Cleaning contractors that look after warehouses and large shops sweep several thousand square metres of dry hard floor a night, and find it ever harder to staff the shift. They need a battery-powered sweeper that drives itself, sweeps right along walls and racking, and returns to charge unattended. It works among staff and shoppers. It must slow down near people, stop when it touches something, and never drive off a loading dock. The dust it lifts must stay inside.

The contractors move machines between sites, with staff who have had an hour's training. One person must be able to empty it, to change every worn brush without tools, and to pull it away when it has no power. The halls are dry and dusty, at 5 to 35 °C, with ramps, door sills and floor joints that can't be altered.

| Need | Target or limit |
|---|---|
| Volume | 3,000 a year |
| Narrowest aisle to drive along | 750 mm |
| Length, height | at most 950 mm, 550 mm |
| Mass, bin empty | at most 75 kg |
| Swept path | at least 550 mm, and wider than the body |
| Thickest litter | 35 mm |
| Litter bin | 35 litres, 15 kg |
| Travel speed | at least 1.0 m/s |
| Running time, recharge | 4 h, within 4 h |
| Ramp | 8 % |
| Door sill, floor joint | 20 mm high, 35 mm wide |
| Safety | IEC 63327 |

---

**What the floor asks of the drive**

At the limit the machine weighs 75 + 15 = 90 kg, or 883 N. An 8 % ramp takes 71 N and rolling about 3 %, 26 N. On 170 mm wheels that is 97 × 0.085 / 2 = 4.1 N m each. I choose two hub servo motors of 7 N m, 18 N m peak. At 135 rpm they give 1.2 m/s.

Gear motors inboard of the wheels would be about 120 long. The bin slides out between the wheels, so it would lose two corners of 120 × 70 over its 310 length: 5.2 litres. Hub motors leave it the full width.

**Castors inside the side brushes**

The nose needs two castors and two side brushes. A 75 castor with 24 trail swivels in a circle of 123. Put behind the brushes, it would stretch the 870 body to 993, over the limit, and stand in the litter's way. So each brush is a ring that turns round a fixed castor post. It runs on two 50 × 65 bearings on a hollow spindle.

The price is castor size. With the brush fully down, the bell's front edge is 65 ahead of the castor's stem. A 75 wheel reaches 61 there; a 100 wheel would reach 74 and hit it.

**Sweeping wider than the body**

The brushes lean forward by 11°, so only their front tufts touch. Let down by a further 5.5°, they touch from about 85 ahead of the axis. With tips at radius 166, that chord reaches 143 to each side. The path is 2 × (170 + 143) = 626, against 600 over the fenders.

An 18-tooth sintered pinion drives a 62-tooth acetal wheel, which turns a 490 rpm, 0.68 N m motor into 142 rpm and 2.3 N m before losses. A self-locking worm motor lifts each brush by a crank: 3.5 N m on a 10 throw gives 350 N, for a module of about 2 kg. The crank pin works in a window, so a lowered brush can ride up over an obstacle.

**Throwing litter instead of sucking it**

A suction slot of 370 × 35 at 15 m/s moves 0.19 m³/s. At 2 kPa that is 390 W of air power alone. A 1,152 Wh pack gives 288 W over four hours. I therefore use a 156 × 370 roller and a small blower that only keeps the bin below ambient pressure, behind a pleated filter.

At 800 rpm the tufts run at 6.5 m/s; 2 m/s would lift litter 0.2 m, to the chute's lip. With the tufts just touching the floor, the roller's core is 43 above the floor and 44 off the ramp, so litter of 35 passes by pushing the tufts aside. Fully down, the core is only 32 above the floor, and the roller must ride up. The rubber ramp is backed by S355 plate, whose edge clears 21.

The roller hangs on two arms from a cross shaft and moves 11 down and 30 up. Even if all 5 kg of the group hung at the roller's axis, 125 from the pivot, lifting would take 6 N m, or about 8 with friction. The 500 N screw actuator on a 40 lever gives 20. A slot in the lever lets the roller ride up. The lever's nose is cut back by 2, or it would meet the actuator's fork after 27 of the 30. The chamber's end walls are bevelled close to the hood and clear the roller motor by 2.6 with the cradle fully down; about 2 further out, they would leave only 0.5.

**A bin that holds grit and comes out by hand**

The polypropylene bin slides rearward on two rails. Its front carries the chute and is welded to floor and flanks, so no joint opens below the fill line. A turn button draws it onto a foam seal. The lid lies loose, and the rear cover's edge stops it from jumping.

**Stopping on touch**

The hollow rubber bumper closes a ribbon switch after 1.5 and, at the front, folds 18 further. At the flanks it is only 14 deep. From 0.2 m/s the robot needs 10 until the brakes bite and 0.2² / (2 × 2.9) = 7 mm to stop. Down an 8 % ramp only 2.1 of the 2.9 m/s² is left, and 10 + 9.5 = 19.5 is more than the 18; there the control must slow it to 0.18 m/s, for 9 + 8 = 17. It can't stop within the bumper from full speed, so lidar and cameras must slow it to 0.2 m/s near people. Turns there are far slower still: at the flanks only about 4 of the 14 can fold, as the ribbon and the folded rubber take up the rest, and closing the switch uses 1.5 of the 4. At 0.04 m/s the flank runs on by 2 until the brakes bite and by 0.3 more to stop, within the 2.5 left. The nose is 0.6 m ahead of the drive axle, so the control limits turns near people to 0.065 rad/s, a quarter turn in 24 s. Six cliff sensors guard against drops. One contact of the stop button opens the contactor's coil, which cuts all drives and sets the spring brakes.

**Steel inside, mouldings outside**

At 3,000 a year the chassis is mainly laser-cut and bent S235, 2 to 4 thick, welded in a jig and powder coated. Cutting needs no dedicated tool, and bends must be straight. Where a sheet is thinner than its screw, nearly every thread is a clinch nut. The castor posts are turned from S355.

The covers are injection-moulded PC-ABS with 3 walls. Thermoformed covers would need every deep screw well and boss glued on. Moulding asks for an even wall and draft along the pull, so the shell is split into front, flanks, tail and top. Bumper and flaps are rubber, pressed and die-cut. Bearings, motors, belt, brushes, filter, sensors and battery are bought.

**Power and leads**

The lithium iron phosphate pack is 25.6 V, 45 Ah. A 40 A breaker feeds the power board and a two-pole contactor for the drives. Looms run outside the dust chamber, with free bends at the moving arms. The control and power boards lie on a closed tray above the bin, under a hatch.

**Building and servicing it**

The chassis is welded and coated first. Then come wheels, ramp and air duct, roller cradle, brush modules and castors, the sensor head with the front shell, battery and electronics, and last the covers, bin and handle. Machine screws that bear on the outer plastic covers have a nylon patch, because thread locker cracks PC-ABS.

The roller comes out through the right flank: a push-on hatch, one thumb screw for the arm, two for the door. Each side brush is three segments, each on two pegs and one thumb screw. Two sunk tabs at the tail free the brakes for towing by the folding handle.

**Check against the brief**

- Aisle 750: met, 680 over the bristles. It can't turn on the spot there, as the nose is 596 ahead of the drive axle.
- Length and height: met, 870 and 490. A tail bumper about 30 deep will make the length 870 + 30 = 900. Mass: met, 67 kg, to be weighed.
- Path: met with new, unbent tufts, 626; to be tested with worn ones. With tufts worn 6 shorter it is down to the body's 600, so they must be changed sooner.
- Along walls and racking: to be tested. The tufts sweep only 13 past the fenders, so the control must steer that close.
- Litter of 35: to be tested. It fits under the core while the tufts just touch the floor; with the roller fully down, it must lift the roller by 3.
- Bin, 15 kg: to be tested. Bin, 35 litres: met by calculation, but only just. The inside averages 400 × 321 × 308 = 39.5 litres; recesses and beads take about 1.7, and the chute, which holds no litter, 2. That leaves 39.5 − 1.7 − 2 = 35.8, so the volume must be measured. A bin 30 shorter would miss by about 3. About 17 litres lie level under the chute's lip.
- Speed: met, 1.2 m/s. Several thousand square metres a night: met, 0.626 × 1.2 × 14,400 s = 10,800, even if half goes in overlaps and turns.
- Four hours: to be tested, and at risk. With the roller at 4 A (102 W), blower (90) and brushes (70) at their ratings, and about 40 each for the wheels and the electronics, the pack would last only 3.4 h. The control therefore holds blower and brushes to 100 W together: 102 + 100 + 80 = 282 W, or 4.1 h from a new pack. Whether they still sweep clean and keep the dust in at that power is to be tested. Once the pack has lost over 2 % of its capacity it falls short, so a larger one must be fitted.
- Recharge: met at the nose contacts, 45 Ah / 15 A = 3 h plus the taper. The hand charger's socket is a spare, for which the brief sets no time; its 8 A takes 5.6 h.
- Ramp: met by the motors; the brakes' hold is to be tested.
- Sill of 20: missed from rest. The castors carry about 245 N, and a 75 wheel needs 1.9 times its load, 465 N; the motors push at most 2 × 18 / 0.085 = 424 N, and the tyres' grip allows less. About 10 is climbed from rest. With a run, 20 should pass at roughly 0.3 m/s full and 0.6 to 0.8 m/s empty, to be tested. There is no suspension. The control gives each sill a run-up, backing off if need be, with nobody near and the far side in view, and doesn't slow down for the door's frame. The castor posts bear 2.1 kN, three times the knock at 0.3 m/s; at 0.8 m/s it grows to 0.7 × 0.8 / 0.3 = 1.9 kN, so they must be tested at that speed.
- Joint of 35: met when crossed, where the castor sinks 4.3; missed along it, as a castor wheel 25 wide can drop in. Routes are laid across joints, never along them. This miss and the sill's stay open: the buyer must agree to such routes and run-ups, or the castors need larger, wider wheels, and bells with room for them.
- Brush change without tools: met. Emptying and towing by one person, after an hour's training: to be tested.
- Stopping on touch: to be tested at the front, in turns too; missed at the rear flanks and the tail, which have no bumper. Ribbon switches under rubber must run round these too, with contacts that part where the bin and the roller hatch come off. The flanks' must be partly sunk, as the path is only 13 a side wider than the body; the tail's must fold as far as the front's, as the robot reverses at 0.2 m/s.
- Docking by itself, slowing near people, stopping at dock edges, and keeping the dust in: to be tested.
- IEC 63327: to be tested. The guard circuit is not a certified safety controller. Its reliability must be proved against the standard, or a certified one fitted.
- 5 to 35 °C: to be tested. The acetal wheel may lose its grip on its bearings between 23 and 33 °C; a shoulder and the disc keep them in, but the rings can then creep and wear the seat, so it needs a metal sleeve before release.
- Cost: not costed.

You won't find the rear bumpers in the model that follows yet. I can't release it for work among people until they, the acetal wheel's sleeve and the guard circuit's proof are done, and it has passed the tests of stopping on touch, slowing near people, stopping at dock edges and holding on the ramp.

design.py (build123d, millimetres) builds the pieces and their assembly, and ends with product, the parts list, where each made piece names the folder of its shop programs. Its other words: bodies: what moves as one, the first standing still; joins: how the copies of a body hold; joints: a tree, each at 0 in the pose drawn; stops: copies that meet at the end of a range; loops: pins that close a linkage; couples: gears, screws, belts and cables; followers: pushed along until they touch; rolls: how it runs on the floor; cables: drawn only; order: each copy with the way it comes from, and how far; show: about six seconds of the product at work; along: threaded on before the wire is fixed; carries: the load of its use; yearly: how many are made in a year; spec: the ratings, loads, sizes and flows of such a product; drives: what moves each axis; tools: tool points with their payload. Part 1 of 5:

FILE: design.py
"""Autonomous dry sweeper: two ring brushes round the front castors, a roller, a 35 litre bin and two hub motors.

The nose points to -y, and +x is the robot's left. Covers and chassis plates are drawn about the robot's origin.
"""

import functools
import math

from build123d import *


# ---- Skin
WALL = 3
SEAM_Z, TOP_Z, SILL_Z = 414, 454, 40
SEAM_GAP = 0.6
HULL_X, HULL_LEAN = 264, 4.5  # half width at the seam; the flanks spread downward
HULL_WAIST_Y = -150  # where the round front runs into the flat flanks
TAIL_Y, TAIL_R = 442, 90
HULL_ROWS = [(25, -360, 4), (190, -360, 4), (265, -359.5, 4.3), (280, -358.5, 4.3), (295, -357.4, 3.9), (310, -356.2, 3.4), (325, -355, 3.2), (460, -344.4, 3.2)]  # z, front y, fullness of the shoulders
CROWN_R, CROWN_INSET = 60, 57  # the top cover's rounded edge
BROW = [(48, 442), (66, 438), (98, 419), (122, 415)]  # x, z of the upright face round the upper slot
NOSE_Y, NOSE_Z, NOSE_X, NOSE_R, NOSE_LEAN, NOSE_FLARE = -371, 278, 201, 30, 4, 32
PAD_Y, PAD = -369.5, [(59, 189), (80, 262)]  # the charging pad: x, z of its flank
APRON_Y, APRON_Z, APRON_TILT = -270, 173.5, 7  # the bumper's top edge, between its two lobes
APRON_R, APRON_DIP, APRON_H, APRON_EDGE = 116, 10, 42, 56
SKIRT_DROP, CHIN_Z = 53, 127
BUMPER_H, BUMPER_T, BUMPER_WRAP = 31, 13, 89
BUMPER_REACH = 16  # its face stands this much further off at the front than at the flanks
BUMPER_WEB, BUMPER_FOOT, BUMPER_RIB, RIBBON, RIBBON_DROP, RIBBON_GAP = 1.5, 6, 2, (5, 11), 14, 0.5
FENDER_X, FENDER_EDGE = 300, 36
FENDER = [(-125, -80), (104, 322), (312, 322), (338, -80)]  # y, z
FRONT_SEAM = [(-190, 430), (-190, 393), (-260, 392), (-291, 204), (-274, 180), (-274, 0)]  # y, z
PANEL_SEAM_Y = 94
LEDGE_Z, LEDGE_X, LEDGE_Y = 417, 227, -183  # the rebate in which the handle lies
WELL_D, WELL_WALL = 10, 2  # screw wells of the covers
PANEL_WELLS = [(-225, 330), (-165, 245), (-40, 383), (20, 228), (80, 274)]  # y, z
COVER_WELLS = [(160, 370), (300, 370), (280, 184)]  # y, z
TOP_WELLS = [(s * 199, y) for s in (1, -1) for y in (-62, 290)]
TAIL_WELLS = [(s * 120, 398) for s in (1, -1)]  # x, z
SKIRT_SCREWS = [(s * 115, 121) for s in (1, -1)]  # x, z
SHELL_BOSSES = [(s * x, z) for s in (1, -1) for x, z in ((98, 390), (118, 312))]
LOUVRES = [(y, 225) for y in range(130, 231, 10)]  # y, z
SCOOP_AT, SCOOP_X = (150, 274), 281  # recess for the hand charger's socket
ROLLER_HATCH = [(-160, 0, 0), (-160, 185), (-128, 252), (5, 252), (5, 185), (120, 185, 0), (120, 0, 0)]  # y, z of its seam in the right flank
HATCH_PEGS, PEG_D, PEG_L, GROMMET_HOLE, GROMMET_LIP = [(-110, 234), (-15, 234), (-142, 168)], 15.4, 8, 20, 2  # 0.4 tight in their grommets
HATCH_DIMPLE, HATCH_DIMPLE_X = (-12, 88), 287  # y, z of a small well low in that hatch, and its floor
HATCH_Y, HATCH, HATCH_R, HATCH_LEDGE = 242, (370, 230), 12, 6  # the service hatch, over the electronics
HATCH_FOAM, HATCH_PAD = 3, (8, 2)  # its gasket, and the pads on which it is screwed down
SCREEN_POSTS = [(s * 130, -46) for s in (1, -1)]  # prop the top cover on the bridge
CHIN_NUBS = [(s * 90, 128) for s in (1, -1)]  # x, z

# ---- Face
SLOT_Y, SLOT_Z, SLOT = -345.4, 426, (78, 13)
SLOT_SEAT, SLOT_OPENING = [size + 0.4 for size in SLOT], [size - 4 for size in SLOT]
SLOT_PORTS = [(-8, 0), (9, 2.5)]  # microphone holes
BEZEL_Z, BEZEL = 358, (40, 100)
LENS_Z, DEPTH_Z, DEPTH_WINDOW = 387, 333, (20, 33)
BAR_Z, BAR_TOP, BAR_BOTTOM, BAR_H = 264, 284, 266, 20
CONTACT_Z, CONTACT, CONTACT_BEVEL = (202, 235), (72, 10, 2), (2, 0.8)
STUD_X, STUD_L = 22, 16
RANGE_X, RANGE_Y, RANGE_Z, RANGE_WINDOW = 178, -368.5, 221, (37, 28)
PANE_T = 1.5
CORNER_LIGHT_Y, CORNER_LIGHT_H = (-282, -192), 12
SONAR_Z, SONAR_TURN, SONAR_D = 352, 33, 9
POD_Y, POD_Z, POD_BASE_X = 40, 353, 262
POD_BASE, POD_TOP = (-54, 50, -64, 54), (-16, 36, -34, 36)  # y0, y1, z0, z1 about its middle
POD_BOSSES = [(POD_Y + 22, POD_Z + z) for z in (-20, 20)]
POD_CAMERA_HOLES = [(POD_Y - 14, POD_Z + z) for z in (-18, 18)]
POD_FOOT = (POD_Y - 35, POD_Z - 48)  # the screw in its lower corner
LIDAR_Y, LIDAR_D, LIDAR_TOP, PLINTH_D, PLINTH_H = -130, 47, 490, 70, 6
STOP_AT, STOP_SEAT_Z = (-197, 30), 441
STOP_SCOOP = 58  # a finger's room round the latched head, and open to the flank, so that it drains
POWER_AT = (160, 30)
SCREEN_Y, SCREEN = 40, (240, 156)  # 10.1 inch
HANDLE_X, HANDLE_Y, HANDLE_Z, BARREL_D, BARREL_L = 244, -100, 436, 35, 30
CAP_D, BARREL_NECK = 30, 2.5  # each barrel steps down to its cap
HANDLE_D, HANDLE_WALL, HANDLE_R, HANDLE_END_Y, HANDLE_SOCKET = 22, 2, 70, 415, 10.5
HANDLE_SWING, HANDLE_PAD_Y, PIVOT_HOLE = 164, 250, 12  # it tows at 110 to 145, well short of its stops
HINGE_BLOCK, SLEEVE_D, SLEEVE_L, SLEEVE_HOLE = (16, 100, 32), 16, 16, 18
HANDLE_STOP_Y = HANDLE_Y - (HANDLE_D + SLEEVE_D) / 2 / math.sin(math.radians(HANDLE_SWING))  # the open handle lies on two steel studs, clear of the cover
ANTENNA_AT = (110, -240)

# ---- Side brushes: heights are along the brush's axis, from the plane of the bristles' tips
BRUSH_X, BRUSH_Y, BRUSH_Z, BRUSH_TILT = 170, -254, 32, 11
BRUSH_R, TUFTS, TUFT_D = 169, 45, 5
RIM_R, RIM_LOW, RIM_HIGH = 105, 48, 61
CUP_R, CUP_LOW = 80, 60.5
BELL_R, BELL_TOP, BELL_MOUTH = 73.5, 91, 86  # its mouth flares, so that the castor swivels all round under the lowest brush
ARM_H, ARM_T, ARM_W, ARM_SHAFT_D = 120, 2, 80, 12
ARM_PIVOT = (120, 128)  # behind the axis, height
MODULE, GEAR_TEETH, PINION_TEETH = 1.5, 62, 18
MOTOR_V = MODULE * (GEAR_TEETH + PINION_TEETH) / 2
BRUSH_BEARING = (50, 65, 7)  # 6810
SPINDLE_BORE, SPINDLE_FLANGE, SPINDLE_FLANGE_T, SPINDLE_PCD = 45, 72, 6, 62
GEAR_PCD, RING_PCD, GEARBOX_PCD, GEARBOX_PILOT = 77, 188, 32, 22
SEGMENTS, SEGMENT_T, SEGMENT_GAP = 3, 7, 0.3  # the bristle ring is split, so that it comes off past the castor; the gap is in degrees
SEGMENT_PEG, SEGMENT_PEG_TURN = 4, 48
CUP_BOSSES, CUP_BOSS_H = [(0, -60), (27, 58), (-27, 58)], 10
LIFT_X, LIFT_Y, LIFT_Z = 109, -234, 190  # the worm motor's face and shaft
LIFT_HOLES = [(LIFT_Y + y, LIFT_Z + z) for y in (-15, 15) for z in (-13, 35)]
LIFT_FEET = [(92, -180), (92, -156)]
LIFT_SWITCH, SWITCH_GAP, SWITCH_L = (-204, 186), 1, 30  # the rising arm's edge covers its face
CRANK_D, CRANK_T, CRANK_BORE, CRANK_THROW, CRANK_PIN = 30, 12, 8.02, 10, 6
CRANK_REST, CRANK_SWING = 72, 42  # from bottom dead centre to where the bristles touch the floor, and on to the top
BRUSH_DROP, BRUSH_LIFT = 5.5, 5  # degrees: let down, the front tufts bend by 23 and the brush sweeps 13 beyond the fenders; lifted, it is 23 clear

# ---- Chassis
PLATE_T, SHEET_T, LEVER_T = 3, 2, 4
FRAME_X, FRAME_END_Y, FRAME_LOW, FRAME_TOP = 215, 418, 34, 410
FRAME_OUT = FRAME_X + PLATE_T
DECK_Z, DECK_Y, LEG_Y = 215, -316, -353
DECK_TOP = DECK_Z + PLATE_T
BULKHEAD_Y, TRAY_Z, MEMBER_Y = 120, 386, 436
TUBE, TUBE_WALL, TUBE_R, TUBE_Y = 30, 2, 3, -272
POST_D, POST_Y, POST_HOLE, POST_THREAD = 20, -270, 20.25, 28
POST_COLLAR, POST_BORE = (28, 17, 8), 10.25  # diameter, length and cone under the cross tube; a key reaches down the bore to the castor's stem
GUSSET_X = 107.5
NUT_HOLE, NUT_D = {4: 5.4, 5: 6.4}, {4: 7.9, 5: 8.7}  # self-clinching nuts, wherever a sheet is thinner than its screw
M4_CLEAR, PIVOT_THREAD = 4.5, 13
SENSOR_Y = -320
PLUG_WAY, USB_SOCKET = (15, 9), (8.4, 2.6, 6.2)  # USB-C: the plug's body is 12.35 x 6.5 at most
SENSOR_FEET = [(x, -303) for x in (-95, 95)]
BRIDGE_X, BRIDGE_Y, BRIDGE_HOLES = 222, -187, [(s * 199, y) for s in (1, -1) for y in (-164, -98)]
TRAY_HOLES = [(128, 135), (177, 347), (14, 135), (0, 347), (-128, 135), (-177, 347)]  # pillars hold the tray down, and carry top cover and hatch
LOOM_HOLES = [(s * 45, -220) for s in (1, -1)]  # through the deck
SPEAKER_AT, BIN_SWITCH_AT = (28, 268), (140, 270)
CLIFF_AT, CLIFF_PITCH = [(-62, 250), (360, 110)], 14  # ahead of and behind each drive wheel
NOSE_CLIFF_AT, NOSE_CLIFF_YAW, NOSE_CLIFF_TILT = (82, -302, 160), 40, 45  # these look out under the chin and over the bristles, at the floor ahead of each castor
COMPUTER_Z, COMPUTER = 268, (130, 76, 38)
BATTERY, BATTERY_Y, STRAP_X = (300, 160, 170), -120, 168

# ---- Wheels
WHEEL_X, WHEEL_W = 260, 48
WHEEL_Y, WHEEL_D = 176, 170
AXLE_Z = WHEEL_D / 2
AXLE_D, AXLE_FLATS = 16, 13
BLOCK, CAP_H, CLAMP_PITCH, CLAMP_HOLE = (65, 16, 54), 16, 36, 8.5  # the cap's two M8 screws are tightened to 12 N m
BLOCK_HOLES = [(-22, 38), (0, 38), (22, 38), (0, 18)]
BRAKE_CAM, BRAKE_LEVER, RELEASE_TRAVEL = 54, 24, 12  # the brake's release cam, above the axle
LINK_Z, LINK_W, LINK_END_Y, LINK_GUIDES, GUIDE = 162.5, 16, 410, (245, 355), (7, 3.5)
LINK_TAB, POCKET_X, POCKET_Y, POCKET_H = 22, 226, 384, 32  # set or pulled, the link's tab lies sunk in a pocket of the wheel cover
CASTOR_D, CASTOR_W, CASTOR_H, CASTOR_TRAIL = 75, 25, 100, 24

# ---- Roller
ROLLER_Y, ROLLER_D, ROLLER_L = 25, 156, 370
ROLLER_Z = ROLLER_D / 2
CORE_D, CORE_BORE = 70, 62
SWING_Y, SWING_Z, SWING_D = -100, 122, 16  # the cradle's pivot
ROLLER_DROP, ROLLER_LIFT = 5, 13.4  # degrees: the roller goes 11 down, for pressure and wear, and 30 up
DOORWAY, DOOR_TOP, DOOR_HOLES = ROLLER_D + 2, 170, [(ROLLER_Y + y, 158) for y in (-48, 48)]
IDLER_REACH, DOWEL_PITCH, DOWEL_TIGHT, DOWEL_FREE = 35, 30, 4.98, 5.03
DOWEL_SLOT = (7, 5.05)  # the upper dowel's slot in the idler arm points at the lower dowel's hole
CHEEK_X, CRADLE_X = 188, 198
HOOD_Y, HOOD_LIP, HOOD_TOP, HOOD_BEVEL = -62, 112, 200, 50  # its inside
ROLLER_BEARING, CARTRIDGE_D, CARTRIDGE_L, CARTRIDGE_PCD = (12, 32, 10), 40, 28, 50  # 6201
BELT_PITCH, BELT_TEETH, BELT_W, SMALL_TEETH, LARGE_TEETH = 5, 100, 15, 16, 60  # HTD 5M
BELT_CENTRES, BELT_SLOPE, BELT_X = 150.9, 40, 220
ROLLER_MOTOR_PCD = 40
GUARD_R, GUARD_H, GUARD_WALL, GUARD_WELLS = (54, 21), 42, 2, (42, 88)  # the wells stand between the belt's runs
LEVER_L, ACTUATOR_L, ACTUATOR_OUT, ACTUATOR_IN, FORK_GAP = 40, 135, 3.5, 9, 6
RAMP_Z, RAMP_ANGLE, RAMP_W, RAMP_SLOTS = 78, 30, 372, 55
RAMP_L, LIP_L = 63, 22  # the steel clears a step of 20; the rubber lip stands 3 off the floor, and is too short to reach it as it folds
RAMP_BEAM, RAMP_BEAM_AT, RAMP_PLATE_TOP = 16, 37, 4  # a box beam under the ramp bears 1.5 kN, over three times the wheels' greatest push
RAMP_STRIP = [(-14, 0), (7, 0), (7, 2), (-6, 2), (-14, 0.4)]  # its section, bevelled toward the litter
RAMP_HOLES, SKIRT_HOLES = (-156, -30, 30, 156), (-55, 0, 55)

# ---- Bin and air
BIN_Y, BIN_X, BIN_LOW, BIN_HIGH, BIN_RIM = 128, 205.5, 38, 370, 4
BIN_DRAFT = 1  # the rails rise at the same angle
BIN_TRAVEL, LID_LIFT = 330, 60
RAIL, RUNNER = (35, 4), (15, 270, 8)
RUNNER_PLAY, RUNNER_MITRE = 2, 55  # to each rail; the mitred noses lead the bin in
MOUTH_Z, MOUTH, THROAT = 151, (356, 118), (85, 198)  # the bulkhead's edge lies lower, under the line of the throw
CHUTE_ANGLE, CHUTE_TOP = 50, 204
FLOOR_BEADS, FLOOR_BEAD = (-120, -40, 40, 120), (32, 8)  # x; crest and height: with its front welded on, the floor sags 2 to 3 under 15 kg
BIN_BRIM = 30  # along the top of its back: it takes the grip's pull
LID_PLAY, LID_LEDGE, LID_RIB, LID_RIB_X = 0.4, 8, (1.8, 10), (-150, -90, -30, 30, 90, 150)
LID_WELL, LID_WELL_PITCH = (100, 30, 22), 56  # fingers and thumb pinch the bar between two wells
LID_HUMP = (80, 18, 16.5)  # the rear cover holds lid and bin down by it
HOLD_Y, HOLD_Z, HOLD = 220, 312, (56, 46)  # a hand hold in each flank, above the middle of the load
FILTER_Z, FILTER = 296, (300, 116, 40)
DUCT_DEPTH, DUCT_HOLES = 55, [(s * 174, z) for s in (1, -1) for z in (-50, 50)]
FILTER_HOLES = [(s * 174, 0) for s in (1, -1)]
GASKET, GASKET_W = (328, 144), 6
BLOWER_X, BLOWER_PCD = -80, 76
GRIP_Z, GRIP_SPAN, GRIP_DEPTH = 295, 128, 34
GRIP_PLATE, GRIP_PLATE_PITCH = (156, 64), (112, 46)
LATCH_Z, LATCH_T, LATCH_HUB, LATCH_PARTING = 398, 5.5, 3.5, 3

# ---- Electronics
CONTROL_AT, CONTROL_BOARD = (-90, 200), (160, 100)
POWER_BOARD_AT, POWER_BOARD = (-90, 310), (160, 100)
LIGHT_BOARD, LIGHT_BOARD_Y, LIGHT_BOARD_Z = (290, 34), -354, 257
LIGHT_BOSSES = [(x, 245) for x in (-138, -48, 48, 138)]
BOARD_T, STANDOFF_H = 1.6, 8
POWER_PLUGS = {"battery": (-14, 29), "drives": (0, 43), "wheels": (70, 12), "roller": (44, -2), "blower": (26, 10), "motors": (8, 10), "button": (-30, 10), "socket": (-70, -4), "dock": (-70, -28),
               "computer": (-50, -42), "stop": (-28, -42), "logic": (10, -42), "coil": (56, -42)}
CONTROL_PLUGS = {"right brush": (-54, -42), "right lift": (-27, -42), "actuator": (0, -42), "left lift": (27, -42), "left brush": (54, -42), "motors": (73, -12),
                 "right lift sensor": (-73, -6), "right cliff": (-73, 6), "right strip": (-73, 18), "bin": (-73, 30), "left lift sensor": (73, 6), "left cliff": (73, 18), "left strip": (73, 30),
                 "right nose cliff": (45, 6), "left nose cliff": (58, 6), "right tail cliff": (45, 18), "left tail cliff": (58, 18), "battery": (45, 30),
                 "logic": (-52, 42), "nose": (-20, 42), "computer": (6, 42), "wheels": (24, 42), "roller": (42, 42), "blower": (59, 42)}
LIGHT_PLUGS = {"nose": (-116, -11), "right sonar": (-80, -11), "left sonar": (80, -11), "bumper": (30, -11)}
WHEEL_DRIVE_AT, WHEEL_DRIVE = (90, 312), (140, 96, 31)
ROLLER_DRIVE_AT, ROLLER_DRIVE = (110, 228), (96, 56, 28)
CONTACTOR_AT, CONTACTOR = (130, 168), (46, 36, 40)
FUSE_AT, FUSE = (45, 168), (50, 34, 30)

BASE = (Align.CENTER, Align.CENTER, Align.MIN)
HANGING = (Align.CENTER, Align.CENTER, Align.MAX)
SIDES = (1, -1)  # left, right


# ======== Planes and features that many pieces share
def sin(degrees):
    return math.sin(math.radians(degrees))


def cos(degrees):
    return math.cos(math.radians(degrees))


def tan(degrees):
    return math.tan(math.radians(degrees))


def level(z):
    return Plane.XY.offset(z)


def flank(x):
    """Sketches in y, z; the normal is +x."""
    return Plane.YZ.offset(x)


def facing(y):
    """Sketches in x, z; the normal points forward."""
    return Plane.XZ.offset(-y)


def astern(y):
    """Sketches in -x, z; the normal points rearward."""
    return Plane((0, y, 0), x_dir=(-1, 0, 0), z_dir=(0, 1, 0))


def bolt_circle(diameter, count, start=0):
    return [(diameter / 2 * cos(start + k * 360 / count), diameter / 2 * sin(start + k * 360 / count)) for k in range(count)]


def corners(length, width):
    return [(a * length / 2, b * width / 2) for a in SIDES for b in SIDES]


def both_sides(half):
    """A whole outline from its +x half."""
    return [*half, *[(-p[0], *p[1:]) for p in reversed(half)]]


def outline(plane, points, radius=0):
    """A polygon with rounded corners; a third number gives a corner its own radius."""
    flat = [p[:2] for p in points]
    clockwise = sum(a[0] * b[1] - a[1] * b[0] for a, b in zip(flat, flat[1:] + flat[:1])) < 0
    with BuildSketch(plane) as sketch:
        Polygon(*(flat[::-1] if clockwise else flat), align=None)
        for p in points:
            if r := (p[2] if len(p) > 2 else radius):
                fillet(sketch.vertices().sort_by_distance((*p[:2], 0))[0], r)
    return sketch.sketch


def discs(plane, centres, diameter):
    with BuildSketch(plane) as sketch:
        with Locations(*centres):
            Circle(diameter / 2)
    return sketch.sketch


def panes(plane, centres, length, width, radius, turn=0):
    """Rounded rectangles; slots if the radius is half the narrow side."""
    with BuildSketch(plane) as sketch:
        with Locations(*centres):
            if 2 * radius < min(length, width):
                RectangleRounded(length, width, radius, rotation=turn)
            else:
                SlotOverall(max(length, width), min(length, width), rotation=turn + 90 * (width > length))
    return sketch.sketch


def drill(plane, centres, diameter, depth):
    """Holes in the piece being built, to this depth on both sides of the plane."""
    extrude(discs(plane, centres, diameter), depth, both=True, mode=Mode.SUBTRACT)


def cones(plane, centres, diameter, height, draft, mode=Mode.ADD):
    """Drafted bosses or cored holes that start on the plane and widen along its normal."""
    with Locations(*[plane.location * Pos(*c) for c in centres]):
        Cone(diameter / 2, diameter / 2 + height * tan(draft), height, align=BASE, mode=mode)


def block(x, y, z, mode=Mode.ADD):
    """A box between pairs of coordinates."""
    with Locations(tuple(sum(pair) / 2 for pair in (x, y, z))):
        Box(*[abs(pair[1] - pair[0]) for pair in (x, y, z)], mode=mode)


def turned(profile, mode=Mode.ADD):
    """Revolves a profile of (radius, z) about z."""
    revolve(outline(Plane.XZ, profile), Axis.Z, mode=mode)


def flange(at, outward, fold, width, length, t, angle=90):
    """A bend of inside radius t and the flat after it. at: the middle of the bend's start, on the sheet's inner face."""
    plane = Plane(at, x_dir=outward, z_dir=Vector(outward).cross(Vector(fold)))
    on_arc = lambda r, a: Vector(r * sin(a), t - r * cos(a))
    run = Vector(cos(angle), sin(angle)) * length
    with BuildSketch(plane) as section:
        with BuildLine():
            for r in (t, 2 * t):
                ThreePointArc(on_arc(r, 0), on_arc(r, angle / 2), on_arc(r, angle))
            Line(on_arc(t, 0), on_arc(2 * t, 0))
            Polyline(on_arc(t, angle), on_arc(t, angle) + run, on_arc(2 * t, angle) + run, on_arc(2 * t, angle))
        make_face()
    extrude(section.sketch, width / 2, both=True)


def mirrored(part):
    with BuildPart() as other:
        mirror(part, Plane.YZ)
    return other.part


ORIGIN = [(0, 0)]


# ======== The skin. Each body takes a depth under the outer surface: 0 is the outside, WALL the room within
def hull_row(z):
    """Half width, front y and fullness of the hull at a height."""
    low, high = next(((a, b) for a, b in zip(HULL_ROWS, HULL_ROWS[1:]) if z <= b[0]), HULL_ROWS[-2:])
    share = (z - low[0]) / (high[0] - low[0])
    return HULL_X + (SEAM_Z - z) * tan(HULL_LEAN), *(a + (b - a) * share for a, b in zip(low[1:], high[1:]))


def hull_point(z, turn):
    """A point of the round front: turn is 0 at the left flank, 90 at the nose and 180 at the right flank."""
    half, front, full = hull_row(z)
    share = min(max((min(turn, 180 - turn) - 28) / 28, 0), 1)  # the shoulders fade toward the flanks
    full += (HULL_ROWS[-1][2] - full) * cos(90 * share) ** 2
    reach = (abs(cos(turn)) ** full + abs(sin(turn)) ** full) ** (-1 / full)
    return Vector(half * reach * cos(turn), HULL_WAIST_Y + (front - HULL_WAIST_Y) * reach * sin(turn), z)


def hull_normal(z, turn):
    return (hull_point(z + 7, turn) - hull_point(z - 7, turn)).cross(hull_point(z, turn + 0.5) - hull_point(z, turn - 0.5)).normalized()


def plan(front, inset):
    """A level section: a spline through the front points, flat flanks and a tail with round corners."""
    x, z, r, y = front[0].X, front[0].Z, TAIL_R - inset, TAIL_Y - inset
    step = (front[1] - front[0]).length
    tail = lambda s: Edge.make_three_point_arc((s * x, y - r, z), (s * (x - r + r * cos(45)), y - r + r * sin(45), z), (s * (x - r), y, z))
    nose = Edge.make_spline(front, [Vector(0, -step, 0), Vector(0, step, 0)], parameters=list(range(len(front))), scale=False)
    return Wire([nose, Edge.make_line(front[-1], (-x, y - r, z)), tail(-1), Edge.make_line((r - x, y, z), (x - r, y, z)), tail(1), Edge.make_line((x, y - r, z), front[0])])


FRONT_TURNS = [k * 7.5 for k in range(25)]


@functools.cache
def hull(depth):
    def inward(z, turn):
        n = hull_normal(z, turn)
        return hull_point(z, turn) - Vector(n.X, n.Y) * (depth / (n.X**2 + n.Y**2))

    return Solid.make_loft([plan([inward(z, turn) for turn in FRONT_TURNS], depth) for z in range(HULL_ROWS[0][0], HULL_ROWS[-1][0] + 1, 15)])


@functools.cache
def crown(depth):
    """The top cover's dome: the seam's outline, drawn in along an arc to the flat top."""
    centre_z, r = TOP_Z - CROWN_R * sin(84), CROWN_R - depth
    last = math.degrees(math.asin((TOP_Z - depth - centre_z) / r))
    sections = []
    for angle in (12 + (last - 12) * k / 7 for k in range(8)):
        inset, rise = CROWN_INSET - r * cos(angle), Vector(0, 0, centre_z + r * sin(angle) - SEAM_Z)
        normals = [hull_normal(SEAM_Z, turn) for turn in FRONT_TURNS]
        sections.append(plan([hull_point(SEAM_Z, turn) - Vector(n.X, n.Y).normalized() * inset + rise for turn, n in zip(FRONT_TURNS, normals)], inset))
    return Solid.make_loft(sections)


APRON = Plane((0, APRON_Y, APRON_Z), x_dir=(1, 0, 0), z_dir=(0, -sin(APRON_TILT), cos(APRON_TILT)))
FASCIA = Plane((0, NOSE_Y, NOSE_Z), x_dir=(1, 0, 0), z_dir=(0, -cos(NOSE_LEAN), -sin(NOSE_LEAN)))
BAR_PLANE = FASCIA.shift_origin(FASCIA.from_local_coords((0, BAR_Z - NOSE_Z)))
BEZEL_PLANE = Plane(hull_point(BEZEL_Z, 90), x_dir=(1, 0, 0), z_dir=hull_normal(BEZEL_Z, 90))
FLANK_NORMAL = Vector(cos(HULL_LEAN), 0, sin(HULL_LEAN))


def on_flank(y, z, depth=0):
    return Vector(hull_row(z)[0], y, z) - FLANK_NORMAL * depth


def apron_line(r, wrap):
    """Two lobes round the brushes, and the shallow hollow between them; wrap: how far round each lobe it runs."""
    hollow = (BRUSH_X**2 + (APRON_R - APRON_DIP) ** 2 - APRON_R**2) / (2 * APRON_DIP)
    start = -math.degrees(math.asin(BRUSH_X / (hollow + APRON_R)))
    lobe = lambda s, a: (s * (BRUSH_X + r * sin(a)), -r * cos(a))
    return Wire([Edge.make_three_point_arc(lobe(-1, wrap), lobe(-1, 45), lobe(-1, start)),
                 Edge.make_three_point_arc(lobe(-1, start), (0, APRON_DIP - r), lobe(1, start)),
                 Edge.make_three_point_arc(lobe(1, start), lobe(1, 45), lobe(1, wrap))])


@functools.cache
def apron(depth):
    line = apron_line(APRON_R - depth, 100)
    end = line.vertices().sort_by(Axis.X)[-1]
    with BuildPart() as body:
        with BuildSketch(APRON.offset(-SKIRT_DROP - 10)):
            with BuildLine():
                add(line)
                Polyline(*both_sides([(end.X, end.Y), (end.X - 150 * sin(10), end.Y + 150 * cos(10))]))
            make_face()
        extrude(amount=SKIRT_DROP + 10 + APRON_H - depth, dir=APRON.z_dir)
        fillet(body.faces().sort_by(Axis(APRON.origin, APRON.z_dir))[-1].edges().sort_by(Axis.Y)[:-1], APRON_EDGE - depth)
    return body.part


@functools.cache
def nose(depth):
    """The flat fascia with its flared border, the charging pad and the two window pads."""
    less = depth * (1 - sin(NOSE_FLARE)) / cos(NOSE_FLARE)
    with BuildPart() as body:
        extrude(outline(FASCIA.offset(-depth), both_sides([(NOSE_X - less, -105, 0), (NOSE_X - less, -less, NOSE_R - less)])), -45)
        border = [f for f in body.faces() if abs(f.normal_at().dot(FASCIA.z_dir)) < 0.1 and f.normal_at().Z > -0.9]
        draft(border, FASCIA.offset(-depth), NOSE_FLARE)
        fillet(body.faces().sort_by(Axis.Y)[0].edges().sort_by(Axis.Z)[1:], 7 - depth)
        extrude(outline(facing(PAD_Y + depth + 6), both_sides([(PAD[0][0] + 3 - less, PAD[0][1] - 3 + less, 16 - less), (PAD[1][0] + 3 - less, PAD[1][1], 6)])), 6, taper=30)
        for side in SIDES:
            extrude(panes(facing(RANGE_Y + depth + 4), [(side * RANGE_X, RANGE_Z + 3)], RANGE_WINDOW[0] + 5 - depth, 50 - depth, 4), 4, taper=15)
    return body.part


@functools.cache
def fender(depth):
    with BuildPart() as body:
        with BuildSketch(flank(FRAME_OUT + 10)):
            add(outline(Plane.XY, FENDER, 60))
            if depth:
                offset(amount=-depth)
        extrude(amount=FENDER_X - depth - FRAME_OUT - 10)
        fillet(body.faces().sort_by(Axis.X)[-1].edges(), FENDER_EDGE - depth)
    return body.part


def wells(plane, centres, depth, height):
    """Sinks screw wells into the body being built; their floors' backs lie on the plane."""
    more = WELL_WALL * depth / WALL
    cones(plane.offset(WELL_WALL - more), centres, WELL_D + 2 * more, height, 1.5, Mode.SUBTRACT)


def skirt_z(y):
    return APRON_Z - SKIRT_DROP / cos(APRON_TILT) + (y - APRON_Y) * tan(APRON_TILT)


def behind_front_seam(gap):
    """The seam between front shell and side panel as y, z and corner radius, moved into the side panel by gap."""
    return [(y + gap, z - gap, 8 - gap if k == 2 else 0) for k, (y, z) in enumerate(FRONT_SEAM)]


@functools.cache
def front_body(depth):
    with BuildPart() as body:
        add(hull(depth))
        block((-320, 320), (-440, HULL_WAIST_Y - 20 + depth), (90 - depth, SEAM_Z + 10 + depth), Mode.INTERSECT)
        add(apron(depth))
        add(nose(depth))
        wells(facing(LEG_Y), SKIRT_SCREWS, depth, 40)
    return body.part


@functools.cache
def front_offcut():
    """What lies behind the front shell's side seams and under its skirts and chin."""
    with BuildPart() as offcut:
        seam = behind_front_seam(0)[:-1]
        extrude(outline(Plane.YZ, [*seam, (seam[-1][0], skirt_z(seam[-1][0])), (-480, skirt_z(-480)), (-480, 0), (0, 0), (0, seam[0][1])]), 400, both=True)
        extrude(outline(facing(-300), both_sides([(150, 80), (150, 104, 0), (112, 104, 18), (96, CHIN_Z, 16)])) - discs(facing(-300), CHIN_NUBS, 10), 180)
    return offcut.part


def bar_outline(plane, more=0):
    return outline(plane, both_sides([(BAR_BOTTOM / 2 + more * 0.7, -BAR_H / 2 - more, 9 + more), (BAR_TOP / 2 + more * 1.5, BAR_H / 2 + more, 1.5 + more)]))


SONARS = [Plane(hull_point(SONAR_Z, turn), z_dir=hull_normal(SONAR_Z, turn)) for turn in (SONAR_TURN, 180 - SONAR_TURN)]
STUDS = [(s * STUD_X, z) for z in CONTACT_Z for s in SIDES]
BUMPER_LEAD = APRON.from_local_coords((0, APRON_DIP - APRON_R, -RIBBON_DROP))  # where the ribbon switch's lead comes in
RANGE_EYES = [(s * RANGE_X, RANGE_Z) for s in SIDES]


@functools.cache
def front_shell_moulding():
    with BuildPart() as room:
        add(front_body(WALL))
        cones(facing(SENSOR_Y), SHELL_BOSSES, 8, 45, 0.7, Mode.SUBTRACT)
        cones(facing(LIGHT_BOARD_Y), LIGHT_BOSSES, 6, 20, 1, Mode.SUBTRACT)
    with BuildPart() as shell:
        add(front_body(0))
        add(front_offcut(), mode=Mode.SUBTRACT)
        split(bisect_by=level(SEAM_Z), keep=Keep.BOTTOM)
        add(room.part, mode=Mode.SUBTRACT)
        cones(facing(SENSOR_Y), SHELL_BOSSES, 3.4, 24, -0.5, Mode.SUBTRACT)  # pilots for 4.2 tapping screws
        cones(facing(LIGHT_BOARD_Y), LIGHT_BOSSES, 2.3, 11, -0.5, Mode.SUBTRACT)
        extrude(panes(facing(BEZEL_PLANE.origin.Y + 10), [(0, BEZEL_Z)], *BEZEL, BEZEL[0] / 2), 20, taper=-1, mode=Mode.SUBTRACT)
        extrude(bar_outline(BAR_PLANE.offset(-WALL - 1), 0.4), WALL + 3, dir=(0, -1, 0), mode=Mode.SUBTRACT)
        extrude(panes(facing(RANGE_Y + PANE_T), RANGE_EYES, RANGE_WINDOW[0] + 0.4, RANGE_WINDOW[1] + 0.4, 2.2), 4, mode=Mode.SUBTRACT)
        extrude(panes(facing(RANGE_Y + 8), RANGE_EYES, RANGE_WINDOW[0] - 6, RANGE_WINDOW[1] - 6, 2), 8, mode=Mode.SUBTRACT)
        extrude(panes(facing(PAD_Y + 1), [(0, z) for z in CONTACT_Z], CONTACT[0] + 1, CONTACT[1] + 1, 1), 3, mode=Mode.SUBTRACT)
        drill(facing(LEG_Y), SKIRT_SCREWS, 4.5, 3)
        drill(facing(BUMPER_LEAD.Y), [(0, BUMPER_LEAD.Z)], 6, 5)
        drill(facing(PAD_Y), STUDS, 4.5, 5)
        drill(facing(PAD_Y), STUDS, 6.2, 1.8)  # room for the studs' flanges
    return shell.part


def make_front_shell():
    with BuildPart() as shell:
        add(front_shell_moulding())
        for plane in SONARS:
            drill(plane, ORIGIN, SONAR_D, 6)
    return shell.part


@functools.cache
def side_body(depth, scoop=False):
    with BuildPart() as body:
        if scoop:
            add(side_body(depth))
            extrude(panes(flank(FENDER_X + 1), [SCOOP_AT], 104 + 2 * depth, 46 + 2 * depth, 16 + depth), SCOOP_X - depth - FENDER_X - 1, taper=15, mode=Mode.SUBTRACT)
        else:
            add(hull(depth))
            add(apron(depth))
            add(fender(depth))
            block((FRAME_X - 5 - depth, 320), (-305 - depth, 470), (SILL_Z - 5 - depth, SEAM_Z + 10 + depth), Mode.INTERSECT)
            wells(flank(FRAME_OUT), PANEL_WELLS + COVER_WELLS, depth, 90)
    return body.part


def arched(points):
    with BuildSketch(flank(FRAME_X)) as sketch:
        add(outline(Plane.XY, points))
        with Locations((WHEEL_Y, AXLE_Z - 50)):
            SlotCenterToCenter(100, WHEEL_D + 20, rotation=90, mode=Mode.SUBTRACT)  # wheel arch
    return sketch.sketch


def side_panel_outline():
    seam = behind_front_seam(SEAM_GAP)[1:-1]
    sill = [(seam[-1][0], skirt_z(seam[-1][0])), (-118, skirt_z(-118), 25), (-72, SILL_Z, 20), (PANEL_SEAM_Y, SILL_Z)]
    return arched([(seam[0][0], SEAM_Z), *seam, *sill, (PANEL_SEAM_Y, SEAM_Z)])


def wheel_cover_outline():
    return arched([(PANEL_SEAM_Y + SEAM_GAP, SILL_Z), (460, SILL_Z), (460, SEAM_Z), (PANEL_SEAM_Y + SEAM_GAP, SEAM_Z)])


@functools.cache
def make_left_side_panel():
    with BuildPart() as panel:
        extrude(side_panel_outline(), 100)
        add(side_body(0), mode=Mode.INTERSECT)
        add(side_body(WALL), mode=Mode.SUBTRACT)
        drill(flank(FRAME_OUT), PANEL_WELLS, 4.8, 3)
        drill(flank(HULL_X), [*POD_BOSSES, *POD_CAMERA_HOLES, POD_FOOT], 3.8, 15)
        drill(flank(HULL_X), [(POD_Y - 14, POD_Z)], 14, 15)  # the camera's plug
    return panel.part


def roller_hatch_room(gap):
    with BuildPart() as room:
        with BuildSketch(flank(FRAME_X - 10)):
            add(outline(Plane.XY, ROLLER_HATCH, 12))
            if gap:
                offset(amount=gap)
        extrude(amount=120)
    return room.part


def hatched_panel():
    with BuildPart() as panel:
        add(make_left_side_panel())
        add(roller_hatch_room(SEAM_GAP), mode=Mode.SUBTRACT)
    return panel.part


def make_right_side_panel():
    return mirrored(hatched_panel())


def roller_hatch_body(depth):
    """The flank with three hollow pegs, whose shoulders seat on the grommets."""
    less, shoulder = WELL_WALL * (1 - depth / WALL), FRAME_OUT + GROMMET_LIP
    with BuildPart() as body:
        add(side_body(depth))
        cones(flank(shoulder + less), HATCH_PEGS, GROMMET_HOLE - 2 * less, 90, 1.5, Mode.SUBTRACT)
        cones(flank(shoulder + less - PEG_L), HATCH_PEGS, PEG_D - 2 * less, PEG_L, 1, Mode.SUBTRACT)
        wells(flank(HATCH_DIMPLE_X - WELL_WALL), [HATCH_DIMPLE], depth, 20)
    return body.part


def roller_hatch():
    with BuildPart() as hatch:
        extrude(side_panel_outline(), 100, both=True)
        add(roller_hatch_room(0), mode=Mode.INTERSECT)
        add(roller_hatch_body(0), mode=Mode.INTERSECT)
        add(roller_hatch_body(WALL), mode=Mode.SUBTRACT)
    return hatch.part


def make_roller_hatch():  # pulls off by hand
    return mirrored(roller_hatch())


def wheel_cover_body(depth, scoop):
    with BuildPart() as body:
        add(side_body(depth, scoop))
        extrude(panes(flank(POCKET_X - depth), [(TAIL_Y, LINK_Z)], 2 * (TAIL_Y - POCKET_Y + depth), POCKET_H + 2 * depth, 8 + depth), FENDER_X - POCKET_X, taper=-2, mode=Mode.SUBTRACT)
    return body.part


def wheel_cover(scoop):
    with BuildPart() as cover:
        extrude(wheel_cover_outline(), 100)
        add(wheel_cover_body(0, scoop), mode=Mode.INTERSECT)
        add(wheel_cover_body(WALL, scoop), mode=Mode.SUBTRACT)
        drill(flank(FRAME_OUT), COVER_WELLS, 4.8, 3)
        extrude(panes(flank(FENDER_X), LOUVRES, 4, 36, 2, -30), 5, both=True, mode=Mode.SUBTRACT)  # for the exhaust and the speaker
        extrude(panes(flank(POCKET_X), [(LINK_END_Y - PLATE_T + RELEASE_TRAVEL / 2, LINK_Z)], RELEASE_TRAVEL + 10, LINK_W + 4, 2), -WALL, mode=Mode.SUBTRACT)  # for the release link's tab
        if scoop:
            drill(flank(SCOOP_X), [(SCOOP_AT[0] + 20, SCOOP_AT[1])], 16.2, 5)  # GX16 socket
    return cover.part


def make_left_wheel_cover():
    return wheel_cover(True)


def make_right_wheel_cover():
    return mirrored(wheel_cover(False))


def rear_body(depth):
    with BuildPart() as body:
        add(hull(depth))
        block((-FRAME_X - 10 - depth, FRAME_X + 10 + depth), (410 - depth, 460), (370 - depth, SEAM_Z + 10 + depth), Mode.INTERSECT)
        wells(astern(MEMBER_Y), TAIL_WELLS, depth, 10)
    return body.part


def make_rear_cover():
    with BuildPart() as cover:
        block((SEAM_GAP - FRAME_X, FRAME_X - SEAM_GAP), (415, 455), (TRAY_Z - 4, SEAM_Z))
        add(rear_body(0), mode=Mode.INTERSECT)
        add(rear_body(WALL), mode=Mode.SUBTRACT)
        cones(astern(MEMBER_Y), [(0, LATCH_Z)], 19, TAIL_Y - MEMBER_Y - 1, 2)  # backs the latch
        cones(astern(MEMBER_Y), [(0, LATCH_Z)], 15, TAIL_Y - MEMBER_Y - WALL, -2, Mode.SUBTRACT)
        drill(facing(MEMBER_Y), TAIL_WELLS, 5.6, 3)  # wide, to set the lower edge just over the hump of the bin's lid
        drill(facing(TAIL_Y), [(0, LATCH_Z)], 7.6, 5)
    return cover.part


@functools.cache
def top_body(depth):
    with BuildPart() as brow:
        edge = [(x - depth / 2, z - depth, 30) for x, z in BROW]
        extrude(outline(facing(-290), both_sides([(150, 400 - depth), (150, SEAM_Z - 3 - depth), *edge[::-1]])), 80)
        add(hull(depth), mode=Mode.INTERSECT)
    with BuildPart() as rebate:
        floor = LEDGE_Z - depth if depth < WALL else SEAM_Z - 12
        front = LEDGE_Y - depth
        extrude(outline(Plane.YZ, [(front - (floor - LEDGE_Z) * tan(5), floor), (460, floor), (460, 470), (front - (470 - LEDGE_Z) * tan(5), 470)]), 290, both=True)
        clear = HANDLE_X - LEDGE_X + depth
        extrude(panes(level(400), [(0, HANDLE_END_Y - clear - 350)], 2 * (LEDGE_X - depth), 700, HANDLE_R - clear), 80, taper=1.5, mode=Mode.SUBTRACT)
    with BuildPart() as body:
        add(crown(depth))
        add(brow.part)
        add(rebate.part, mode=Mode.SUBTRACT)
        cones(level(TOP_Z - depth - 1), [(0, LIDAR_Y)], PLINTH_D + 2 * (PLINTH_H + 1) - depth, PLINTH_H + 1, -45)
        extrude(panes(level(STOP_SEAT_Z - depth), about(STOP_AT, [(-25, 0)]), STOP_SCOOP + 50 + 2 * depth, STOP_SCOOP + 2 * depth, STOP_SCOOP), 20, taper=-5, mode=Mode.SUBTRACT)
        extrude(panes(level(TOP_Z + 1), [(0, SCREEN_Y)], SCREEN[0] + 1 + 2 * depth, SCREEN[1] + 1 + 2 * depth, 8.5 + depth), -3 - depth, taper=3, mode=Mode.SUBTRACT)
        extrude(panes(level(TOP_Z + 1), [(0, HATCH_Y)], *[size + 1.4 + 2 * depth for size in HATCH], HATCH_R + 0.7 + depth), -1 - PLATE_T - depth, taper=3, mode=Mode.SUBTRACT)
        wells(level(FRAME_TOP), TOP_WELLS, depth, 50)
    return body.part


def corner_light_room(side, gap):
    front, back = CORNER_LIGHT_Y[0] + gap, CORNER_LIGHT_Y[1] - 6 * gap  # the rear end leaves room for the gate's mark
    high = SEAM_Z + CORNER_LIGHT_H - gap
    with BuildPart() as room:
        extrude(outline(flank(side * 245), [(front - 3, SEAM_Z), (back + 1, SEAM_Z), (back, high), (front + 3, high)]), 35, both=True)
    return room.part


HATCH_SEAT_Z, HATCH_TOP = TOP_Z - PLATE_T, TOP_Z + HATCH_PAD[1]


def hatchway():
    """Leaves a ledge all round, and a lug over each pillar."""
    with BuildSketch(level(TOP_Z)) as opening:
        with Locations((0, HATCH_Y)):
            RectangleRounded(*[size - 2 * HATCH_LEDGE for size in HATCH], HATCH_R - HATCH_LEDGE)
        with Locations(*[(x, y + math.copysign(8, y - HATCH_Y)) for x, y in TRAY_HOLES]):
            RectangleRounded(16, 32, 5, mode=Mode.SUBTRACT)
    return opening.sketch


@functools.cache
def top_cover_moulding():
    with BuildPart() as cover:
        add(top_body(0))
        split(bisect_by=level(SEAM_Z), keep=Keep.TOP)
        add(top_body(WALL), mode=Mode.SUBTRACT)
        cones(level(FRAME_TOP), TOP_WELLS, WELL_D + 2 * WELL_WALL, SEAM_Z - FRAME_TOP, 1.5)  # the wells' feet reach under the seam
        wells(level(FRAME_TOP), TOP_WELLS, 0, SEAM_Z - FRAME_TOP - WELL_WALL)
        drill(level(FRAME_TOP), TOP_WELLS, 4.8, 3)
        for side in SIDES:
            add(corner_light_room(side, 0), mode=Mode.SUBTRACT)
        extrude(panes(facing(SLOT_Y), [(0, SLOT_Z)], *SLOT_SEAT, SLOT[1]), 5, mode=Mode.SUBTRACT)
        extrude(panes(facing(SLOT_Y), [(0, SLOT_Z)], *SLOT_OPENING, SLOT[1]), -5, mode=Mode.SUBTRACT)
        extrude(panes(level(TOP_Z), [(0, SCREEN_Y)], SCREEN[0] - 12, SCREEN[1] - 12, 4), -8, mode=Mode.SUBTRACT)
        drill(level(TOP_Z + PLINTH_H), [(0, LIDAR_Y)], LIDAR_D + 1, 5)
        drill(level(STOP_SEAT_Z), [STOP_AT], 22.3, 4)  # 22 mm control device, IEC 60947-5-1
        drill(level(TOP_Z), [POWER_AT], 19.2, 4)
        extrude(hatchway(), -8, mode=Mode.SUBTRACT)
        cones(level(HATCH_SEAT_Z), TRAY_HOLES, *HATCH_PAD, -3)
        drill(level(TOP_Z), TRAY_HOLES, 4.8, 8)
        cones(level(BRIDGE_TOP), SCREEN_POSTS, 9, TOP_Z - WALL - BRIDGE_TOP, 0.6)
        cones(level(BRIDGE_TOP), SCREEN_POSTS, 6, TOP_Z - WALL - BRIDGE_TOP, -0.6, Mode.SUBTRACT)
        cones(level(TOP_Z + PLINTH_H - 2), [(0, LIDAR_Y - PLINTH_D / 2 - 18)], 40, 3, 10, Mode.SUBTRACT)  # a scallop in the plinth's front edge
    return cover.part


def make_top_cover():
    with BuildPart() as cover:
        add(top_cover_moulding())
        drill(Plane.YZ, [(HANDLE_Y, HANDLE_Z)], PIVOT_HOLE, LEDGE_X + 2)
        drill(Plane.YZ, [(HANDLE_STOP_Y, HANDLE_Z)], SLEEVE_HOLE, LEDGE_X + 2)
    return cover.part


@functools.cache
def make_left_corner_light():
    with BuildPart() as lens:
        add(corner_light_room(1, 0.05))
        add(crown(0), mode=Mode.INTERSECT)
        add(crown(WALL), mode=Mode.SUBTRACT)
    return lens.part


def make_right_corner_light():
    return mirrored(make_left_corner_light())

def along_bumper(section, wrap, reach=0, mode=Mode.ADD):
    """Sweeps a section of (out from the shell, height) round both lobes, in the apron's coordinates. reach moves it forward, on straight ends."""
    path, out = apron_line(APRON_R, wrap), Vector(-sin(wrap), -cos(wrap))
    start = Vector(-BRUSH_X, 0) + out * APRON_R
    if reach:
        bend = start - Vector(0, reach)
        start = bend + Vector(-cos(wrap), sin(wrap)) * reach
        path = Wire([Edge.make_line(start, bend), *path.moved(Pos(0, -reach)).edges(), Edge.make_line((-bend.X, bend.Y), (-start.X, start.Y))])
    sweep(outline(Plane(start, x_dir=out, z_dir=out.cross(Vector(0, 0, 1))), section), path, mode=mode)


def bumper_body(depth):
    """The bumper this far under its skin, cut off as far from the shell."""
    crest, back = BUMPER_T - 3 - depth, -BUMPER_REACH - 4
    with BuildPart() as body:
        along_bumper([(back, 1.5 - depth), (crest, 0.5 - depth, 3 - depth), (BUMPER_T + 1 - 1.2 * depth, 6 - BUMPER_H + 0.3 * depth, 4 - depth), (crest + 0.5 * depth, 1.5 - BUMPER_H + depth, 2.5 - depth),
                      (back, 0.5 - BUMPER_H + depth)], BUMPER_WRAP, BUMPER_REACH)
        along_bumper([(depth, -2 * BUMPER_H), (depth, APRON_H + depth, APRON_EDGE + depth), (-APRON_EDGE - 5, APRON_H + depth), (-APRON_EDGE - 5, -2 * BUMPER_H)], BUMPER_WRAP + 4, mode=Mode.SUBTRACT)
    return body.part


def bumper_mouth():
    """The opening between the two feet that are bonded to the shell."""
    with BuildPart() as mouth:
        along_bumper([(-3, 1 - BUMPER_FOOT), (3, 1 - BUMPER_FOOT), (3, 1 + BUMPER_FOOT - BUMPER_H), (-3, 1 + BUMPER_FOOT - BUMPER_H)], BUMPER_WRAP + 2)
    return mouth.part


def make_bumper():
    """Hollow. After 1.5 the thin rib behind its face has closed the ribbon switch; rib and webs then fold, and give 18 more.

    From 0.2 m/s the robot stops in 17: 10 until the brakes bite, and 7 at the tyres' grip.
    """
    tip, half = RIBBON[0] + RIBBON_GAP, BUMPER_RIB / 2
    with BuildPart() as room:
        add(bumper_body(BUMPER_WEB))
        along_bumper([(out, high - RIBBON_DROP) for out, high in ((tip, half), (tip + 30, half + 0.4), (tip + 30, -half - 0.4), (tip, -half))], BUMPER_WRAP + 2, mode=Mode.SUBTRACT)
    with BuildPart() as bumper:
        add(bumper_body(0))
        add([room.part, bumper_mouth()], mode=Mode.SUBTRACT)
    return bumper.part


def make_ribbon_switch():
    with BuildPart() as switch:
        along_bumper([(out, s * RIBBON[1] / 2 - RIBBON_DROP) for out, s in ((0, 1), (RIBBON[0], 1), (RIBBON[0], -1), (0, -1))], BUMPER_WRAP - 4)
    return switch.part


def pod_body(depth):
    with BuildPart() as body:
        ends = [outline(flank(x), [(POD_Y + y, POD_Z + z) for y, z in ((y0, z0), (y1, z0), (y1, z1), (y0, z1))]) for x, (y0, y1, z0, z1) in ((POD_BASE_X, POD_BASE), (FENDER_X, POD_TOP))]
        loft(ends, ruled=True)
        if depth:
            offset(amount=-depth, kind=Kind.INTERSECTION)
        fillet(body.edges().filter_by(lambda e: e.center().X > POD_BASE_X + 5), 8 - depth)
    return body.part


POD_WALL = 2
POD_FACE = Plane((286, POD_Y + POD_BASE[0] + 286 - POD_BASE_X, POD_Z), x_dir=(1, 1, 0), z_dir=(1, -1, 0))  # looks forward and outward
POD_SEAT = Plane(on_flank(0, POD_Z), x_dir=(0, 1, 0), z_dir=FLANK_NORMAL)
POD_FOOT_SEAT = POD_SEAT.shift_origin(on_flank(*POD_FOOT))


def pod_notch(depth, floor):
    """Room for the screw's head, open toward the pod's corner."""
    with BuildPart() as notch:
        extrude(panes(POD_FOOT_SEAT.offset(floor), [(-8, -8)], 24 + 2 * depth, 24 + 2 * depth, 4 + depth), 30, taper=-2)
    return notch.part


@functools.cache
def make_left_pod():
    bosses = [(y, (z - POD_Z) / cos(HULL_LEAN)) for y, z in POD_BOSSES]
    with BuildPart() as room:
        add(pod_body(POD_WALL))
        cones(POD_SEAT.offset(-2), bosses, 5.8, 40, 0.7, Mode.SUBTRACT)
        add(pod_notch(POD_WALL, -2), mode=Mode.SUBTRACT)
    with BuildPart() as pod:
        add(pod_body(0))
        split(bisect_by=POD_SEAT, keep=Keep.TOP)
        add([room.part, pod_notch(0, POD_WALL)], mode=Mode.SUBTRACT)
        cones(POD_SEAT, bosses, 2.3, 16, -0.5, Mode.SUBTRACT)
        drill(POD_FOOT_SEAT, ORIGIN, 3.4, 3)
        extrude(panes(POD_FACE, ORIGIN, 18, 60, 6), 4, dir=FLANK_NORMAL, both=True, mode=Mode.SUBTRACT)
    return pod.part


def make_right_pod():
    return mirrored(make_left_pod())


def pane(length, width, radius):
    with BuildPart() as glass:
        extrude(panes(Plane.XY, ORIGIN, length, width, radius), PANE_T)
    return glass.part


def make_pod_window():
    return pane(22, 64, 6)


def make_range_window():
    return pane(*RANGE_WINDOW, 2)


def make_slot_window():
    with BuildPart() as glass:
        add(pane(*SLOT, SLOT[1] / 2))
        drill(Plane.XY, SLOT_PORTS, 1.6, PANE_T)
    return glass.part


HATCH_HOLE = (5, 9)  # countersunk for ISO 10642 M4
HATCH_HOLES = [(x, y - HATCH_Y) for x, y in TRAY_HOLES]


def service_hatch_blank():
    with BuildPart() as hatch:
        extrude(panes(Plane.XY, ORIGIN, *HATCH, HATCH_R), -PLATE_T)
    return hatch.part


def make_service_hatch():
    with BuildPart() as hatch:
        add(service_hatch_blank())
        with Locations(*HATCH_HOLES):
            CounterSinkHole(HATCH_HOLE[0] / 2, HATCH_HOLE[1] / 2, counter_sink_angle=90)
    return hatch.part


def make_hatch_gasket():  # closed-cell EPDM foam, squeezed from 3 to 2: it keeps what is spilt on the top off the electronics
    with BuildPart() as gasket:
        extrude(panes(level(HATCH_SEAT_Z), [(0, HATCH_Y)], *HATCH, HATCH_R), HATCH_FOAM)
        extrude(hatchway(), -8, mode=Mode.SUBTRACT)
        drill(level(HATCH_SEAT_Z), TRAY_HOLES, HATCH_PAD[0] + 0.5, 4)
    return gasket.part


def make_depth_window():
    return pane(DEPTH_WINDOW[0] + 5, DEPTH_WINDOW[1] + 5, 2)


BEZEL_BACK = 6


def make_camera_bezel():
    """Bonded behind the shell by its flange; its face lies just under the skin."""
    lens, window = [(0, LENS_Z - BEZEL_Z)], [(0, DEPTH_Z - BEZEL_Z)]
    with BuildPart() as bezel:
        extrude(panes(level(-WALL), ORIGIN, BEZEL[0] + 8, BEZEL[1] + 8, BEZEL[0]), -2)
        extrude(panes(level(-WALL), ORIGIN, BEZEL[0] - 0.4, BEZEL[1] - 0.6, BEZEL[0]), WALL - 0.6, taper=25)
        extrude(panes(level(-WALL - 2), ORIGIN, BEZEL[0] - 5, BEZEL[1] - 5, BEZEL[0]), 2.2, taper=10, mode=Mode.SUBTRACT)
        cones(level(-BEZEL_BACK), lens, 22, 4, 50)
        extrude(panes(level(-2), window, DEPTH_WINDOW[0] + 9, DEPTH_WINDOW[1] + 9, 6), 2 - BEZEL_BACK, taper=27)
        cones(level(-BEZEL_BACK + 1), lens, 18, 5, 54, Mode.SUBTRACT)
        drill(level(-BEZEL_BACK), lens, 18, 1)
        extrude(panes(Plane.XY, window, DEPTH_WINDOW[0] + 7, DEPTH_WINDOW[1] + 7, 5), -BEZEL_BACK, taper=30, mode=Mode.SUBTRACT)
    return bezel.part


def make_light_bar():
    """A hollow diffuser with a barrelled face, bonded behind the fascia by its flange."""
    with BuildPart() as bar:
        extrude(bar_outline(level(-WALL)), WALL + 3, taper=3)
        with Locations((0, 0, 2.5 - 24)):
            Cylinder(24, BAR_TOP + 10, rotation=(0, 90, 0), mode=Mode.INTERSECT)
        extrude(outline(level(-WALL), both_sides([(BAR_TOP / 2 + 8, -BAR_H / 2 - 3), (BAR_TOP / 2 + 8, BAR_H / 2 + 0.5)]), 1), -1.5)
        extrude(outline(level(-WALL - 1.5), both_sides([(BAR_BOTTOM / 2 - 1, 2 - BAR_H / 2, 7), (BAR_TOP / 2 - 3, BAR_H / 2 - 2, 1.5)])), 4.2, taper=10, mode=Mode.SUBTRACT)
    return bar.part


# ======== Side brush module, drawn about the brush's axis; +y is rearward
def brush_place(side):
    return Location((side * BRUSH_X, BRUSH_Y, BRUSH_Z), (BRUSH_TILT, 0, 0))


PIVOT = (brush_place(0) * Pos(0, *ARM_PIVOT)).position
GEAR_LOW = BELL_TOP + 2 * BRUSH_BEARING[2]
SEGMENT_TURNS = [90 + 90 / TUFTS + k * 360 / SEGMENTS for k in range(SEGMENTS)]
GEAR_SCREWS, RING_SCREWS = bolt_circle(GEAR_PCD, 3, 90), bolt_circle(RING_PCD, SEGMENTS, SEGMENT_TURNS[0])
PEG_TURNS = [turn + s * SEGMENT_PEG_TURN for turn in SEGMENT_TURNS for s in SIDES]
SEGMENT_PEGS = [at for turn in PEG_TURNS for at in bolt_circle(RING_PCD, 1, turn)]
SPINDLE_SCREWS = bolt_circle(SPINDLE_PCD, 3, 30)
GEARBOX_SCREWS = bolt_circle(GEARBOX_PCD, 4, 45)


def make_brush_disc():
    """A bell over the castor, a trough under the housing's edge, and the hollow conical rim."""
    flare = BELL_MOUTH - BELL_R + 1.6
    with BuildPart() as hollow:
        turned([(RIM_R - 2.6, RIM_LOW), (RIM_R - 2.8, RIM_LOW + 2.6), (93, RIM_HIGH - 2.8), (91.7, RIM_HIGH - 2.8), (89.7, RIM_LOW)])
        cones(level(RIM_LOW), RING_SCREWS, 8, RIM_HIGH - RIM_LOW, 0.6, Mode.SUBTRACT)
        for turn in PEG_TURNS:  # ribs, on which the segments' ends bear
            extrude(panes(level(RIM_LOW).rotated((0, 0, turn)), [(RING_PCD / 2, 0)], 20, 1.6, 0.4), RIM_HIGH - RIM_LOW, taper=-0.6, mode=Mode.SUBTRACT)
        cones(level(RIM_LOW), SEGMENT_PEGS, SEGMENT_PEG, RIM_HIGH - RIM_LOW, 0.6, Mode.SUBTRACT)
    with BuildPart() as disc:
        turned([(GEAR_BORE / 2, BELL_TOP - WALL), (GEAR_BORE / 2, BELL_TOP), (BELL_R, BELL_TOP, 6), (BELL_R + 1, RIM_LOW + flare + 1, 1), (BELL_MOUTH + 0.6, RIM_LOW + WALL, 1), (88, RIM_LOW + WALL, 0.6),
                (89.5, RIM_HIGH, 1), (94, RIM_HIGH, 3), (RIM_R - 0.2, RIM_LOW + 4, 3), (RIM_R, RIM_LOW), (BELL_MOUTH, RIM_LOW, 2), (BELL_MOUTH - flare, RIM_LOW + flare, 4), (BELL_R - 2.6, BELL_TOP - WALL, 3)])
        add(hollow.part, mode=Mode.SUBTRACT)
        extrude(discs(level(RIM_LOW), SEGMENT_PEGS, SEGMENT_PEG), -5, taper=3)
        extrude(discs(level(RIM_LOW), RING_SCREWS, 4), 8, mode=Mode.SUBTRACT)  # for brass inserts
        drill(level(BELL_TOP), GEAR_SCREWS, 4.6, 4)
    return disc.part


def make_bristle_ring_segment():
    """Two staggered rows of tufts in a third of a backing ring, as the brush maker delivers it.

    With the robot standing, it is turned to the flank, drops off its two pegs after one thumb screw, and is drawn out sideways.
    """
    root_r, root_h, span, pitch = RIM_R - 9, RIM_LOW - 3, 360 / SEGMENTS, 360 / TUFTS
    section = [(88, RIM_LOW), (RIM_R - 4, RIM_LOW), (RIM_R - 7, RIM_LOW - SEGMENT_T), (89, RIM_LOW - SEGMENT_T)]
    with BuildPart() as segment:
        revolve(outline(Plane.XZ.rotated((0, 0, (SEGMENT_GAP - span) / 2)), section), Axis.Z, span - SEGMENT_GAP)
        for tip_h, start in ((2.6, 0.75 * pitch), (9.5, 0.25 * pitch)):
            run = Vector(BRUSH_R - 1.5 - root_r, 0, tip_h - root_h)
            with PolarLocations(root_r, TUFTS // SEGMENTS, start - span / 2, span):
                with Locations(Plane((0, 0, root_h), z_dir=run).location):
                    Cylinder(TUFT_D / 2, run.length, align=BASE)
        drill(level(RIM_LOW), bolt_circle(RING_PCD, 1), 3.3, 8)
        for s in SIDES:
            drill(level(RIM_LOW), bolt_circle(RING_PCD, 1, s * SEGMENT_PEG_TURN), SEGMENT_PEG + 0.4, 6)
    return segment.part


def motor_window():
    """Room in the cup's top for the pinion and the motor's four screws."""
    return panes(level(ARM_H), [(0, MOTOR_V)], 31.5, 31.5, 4.5)
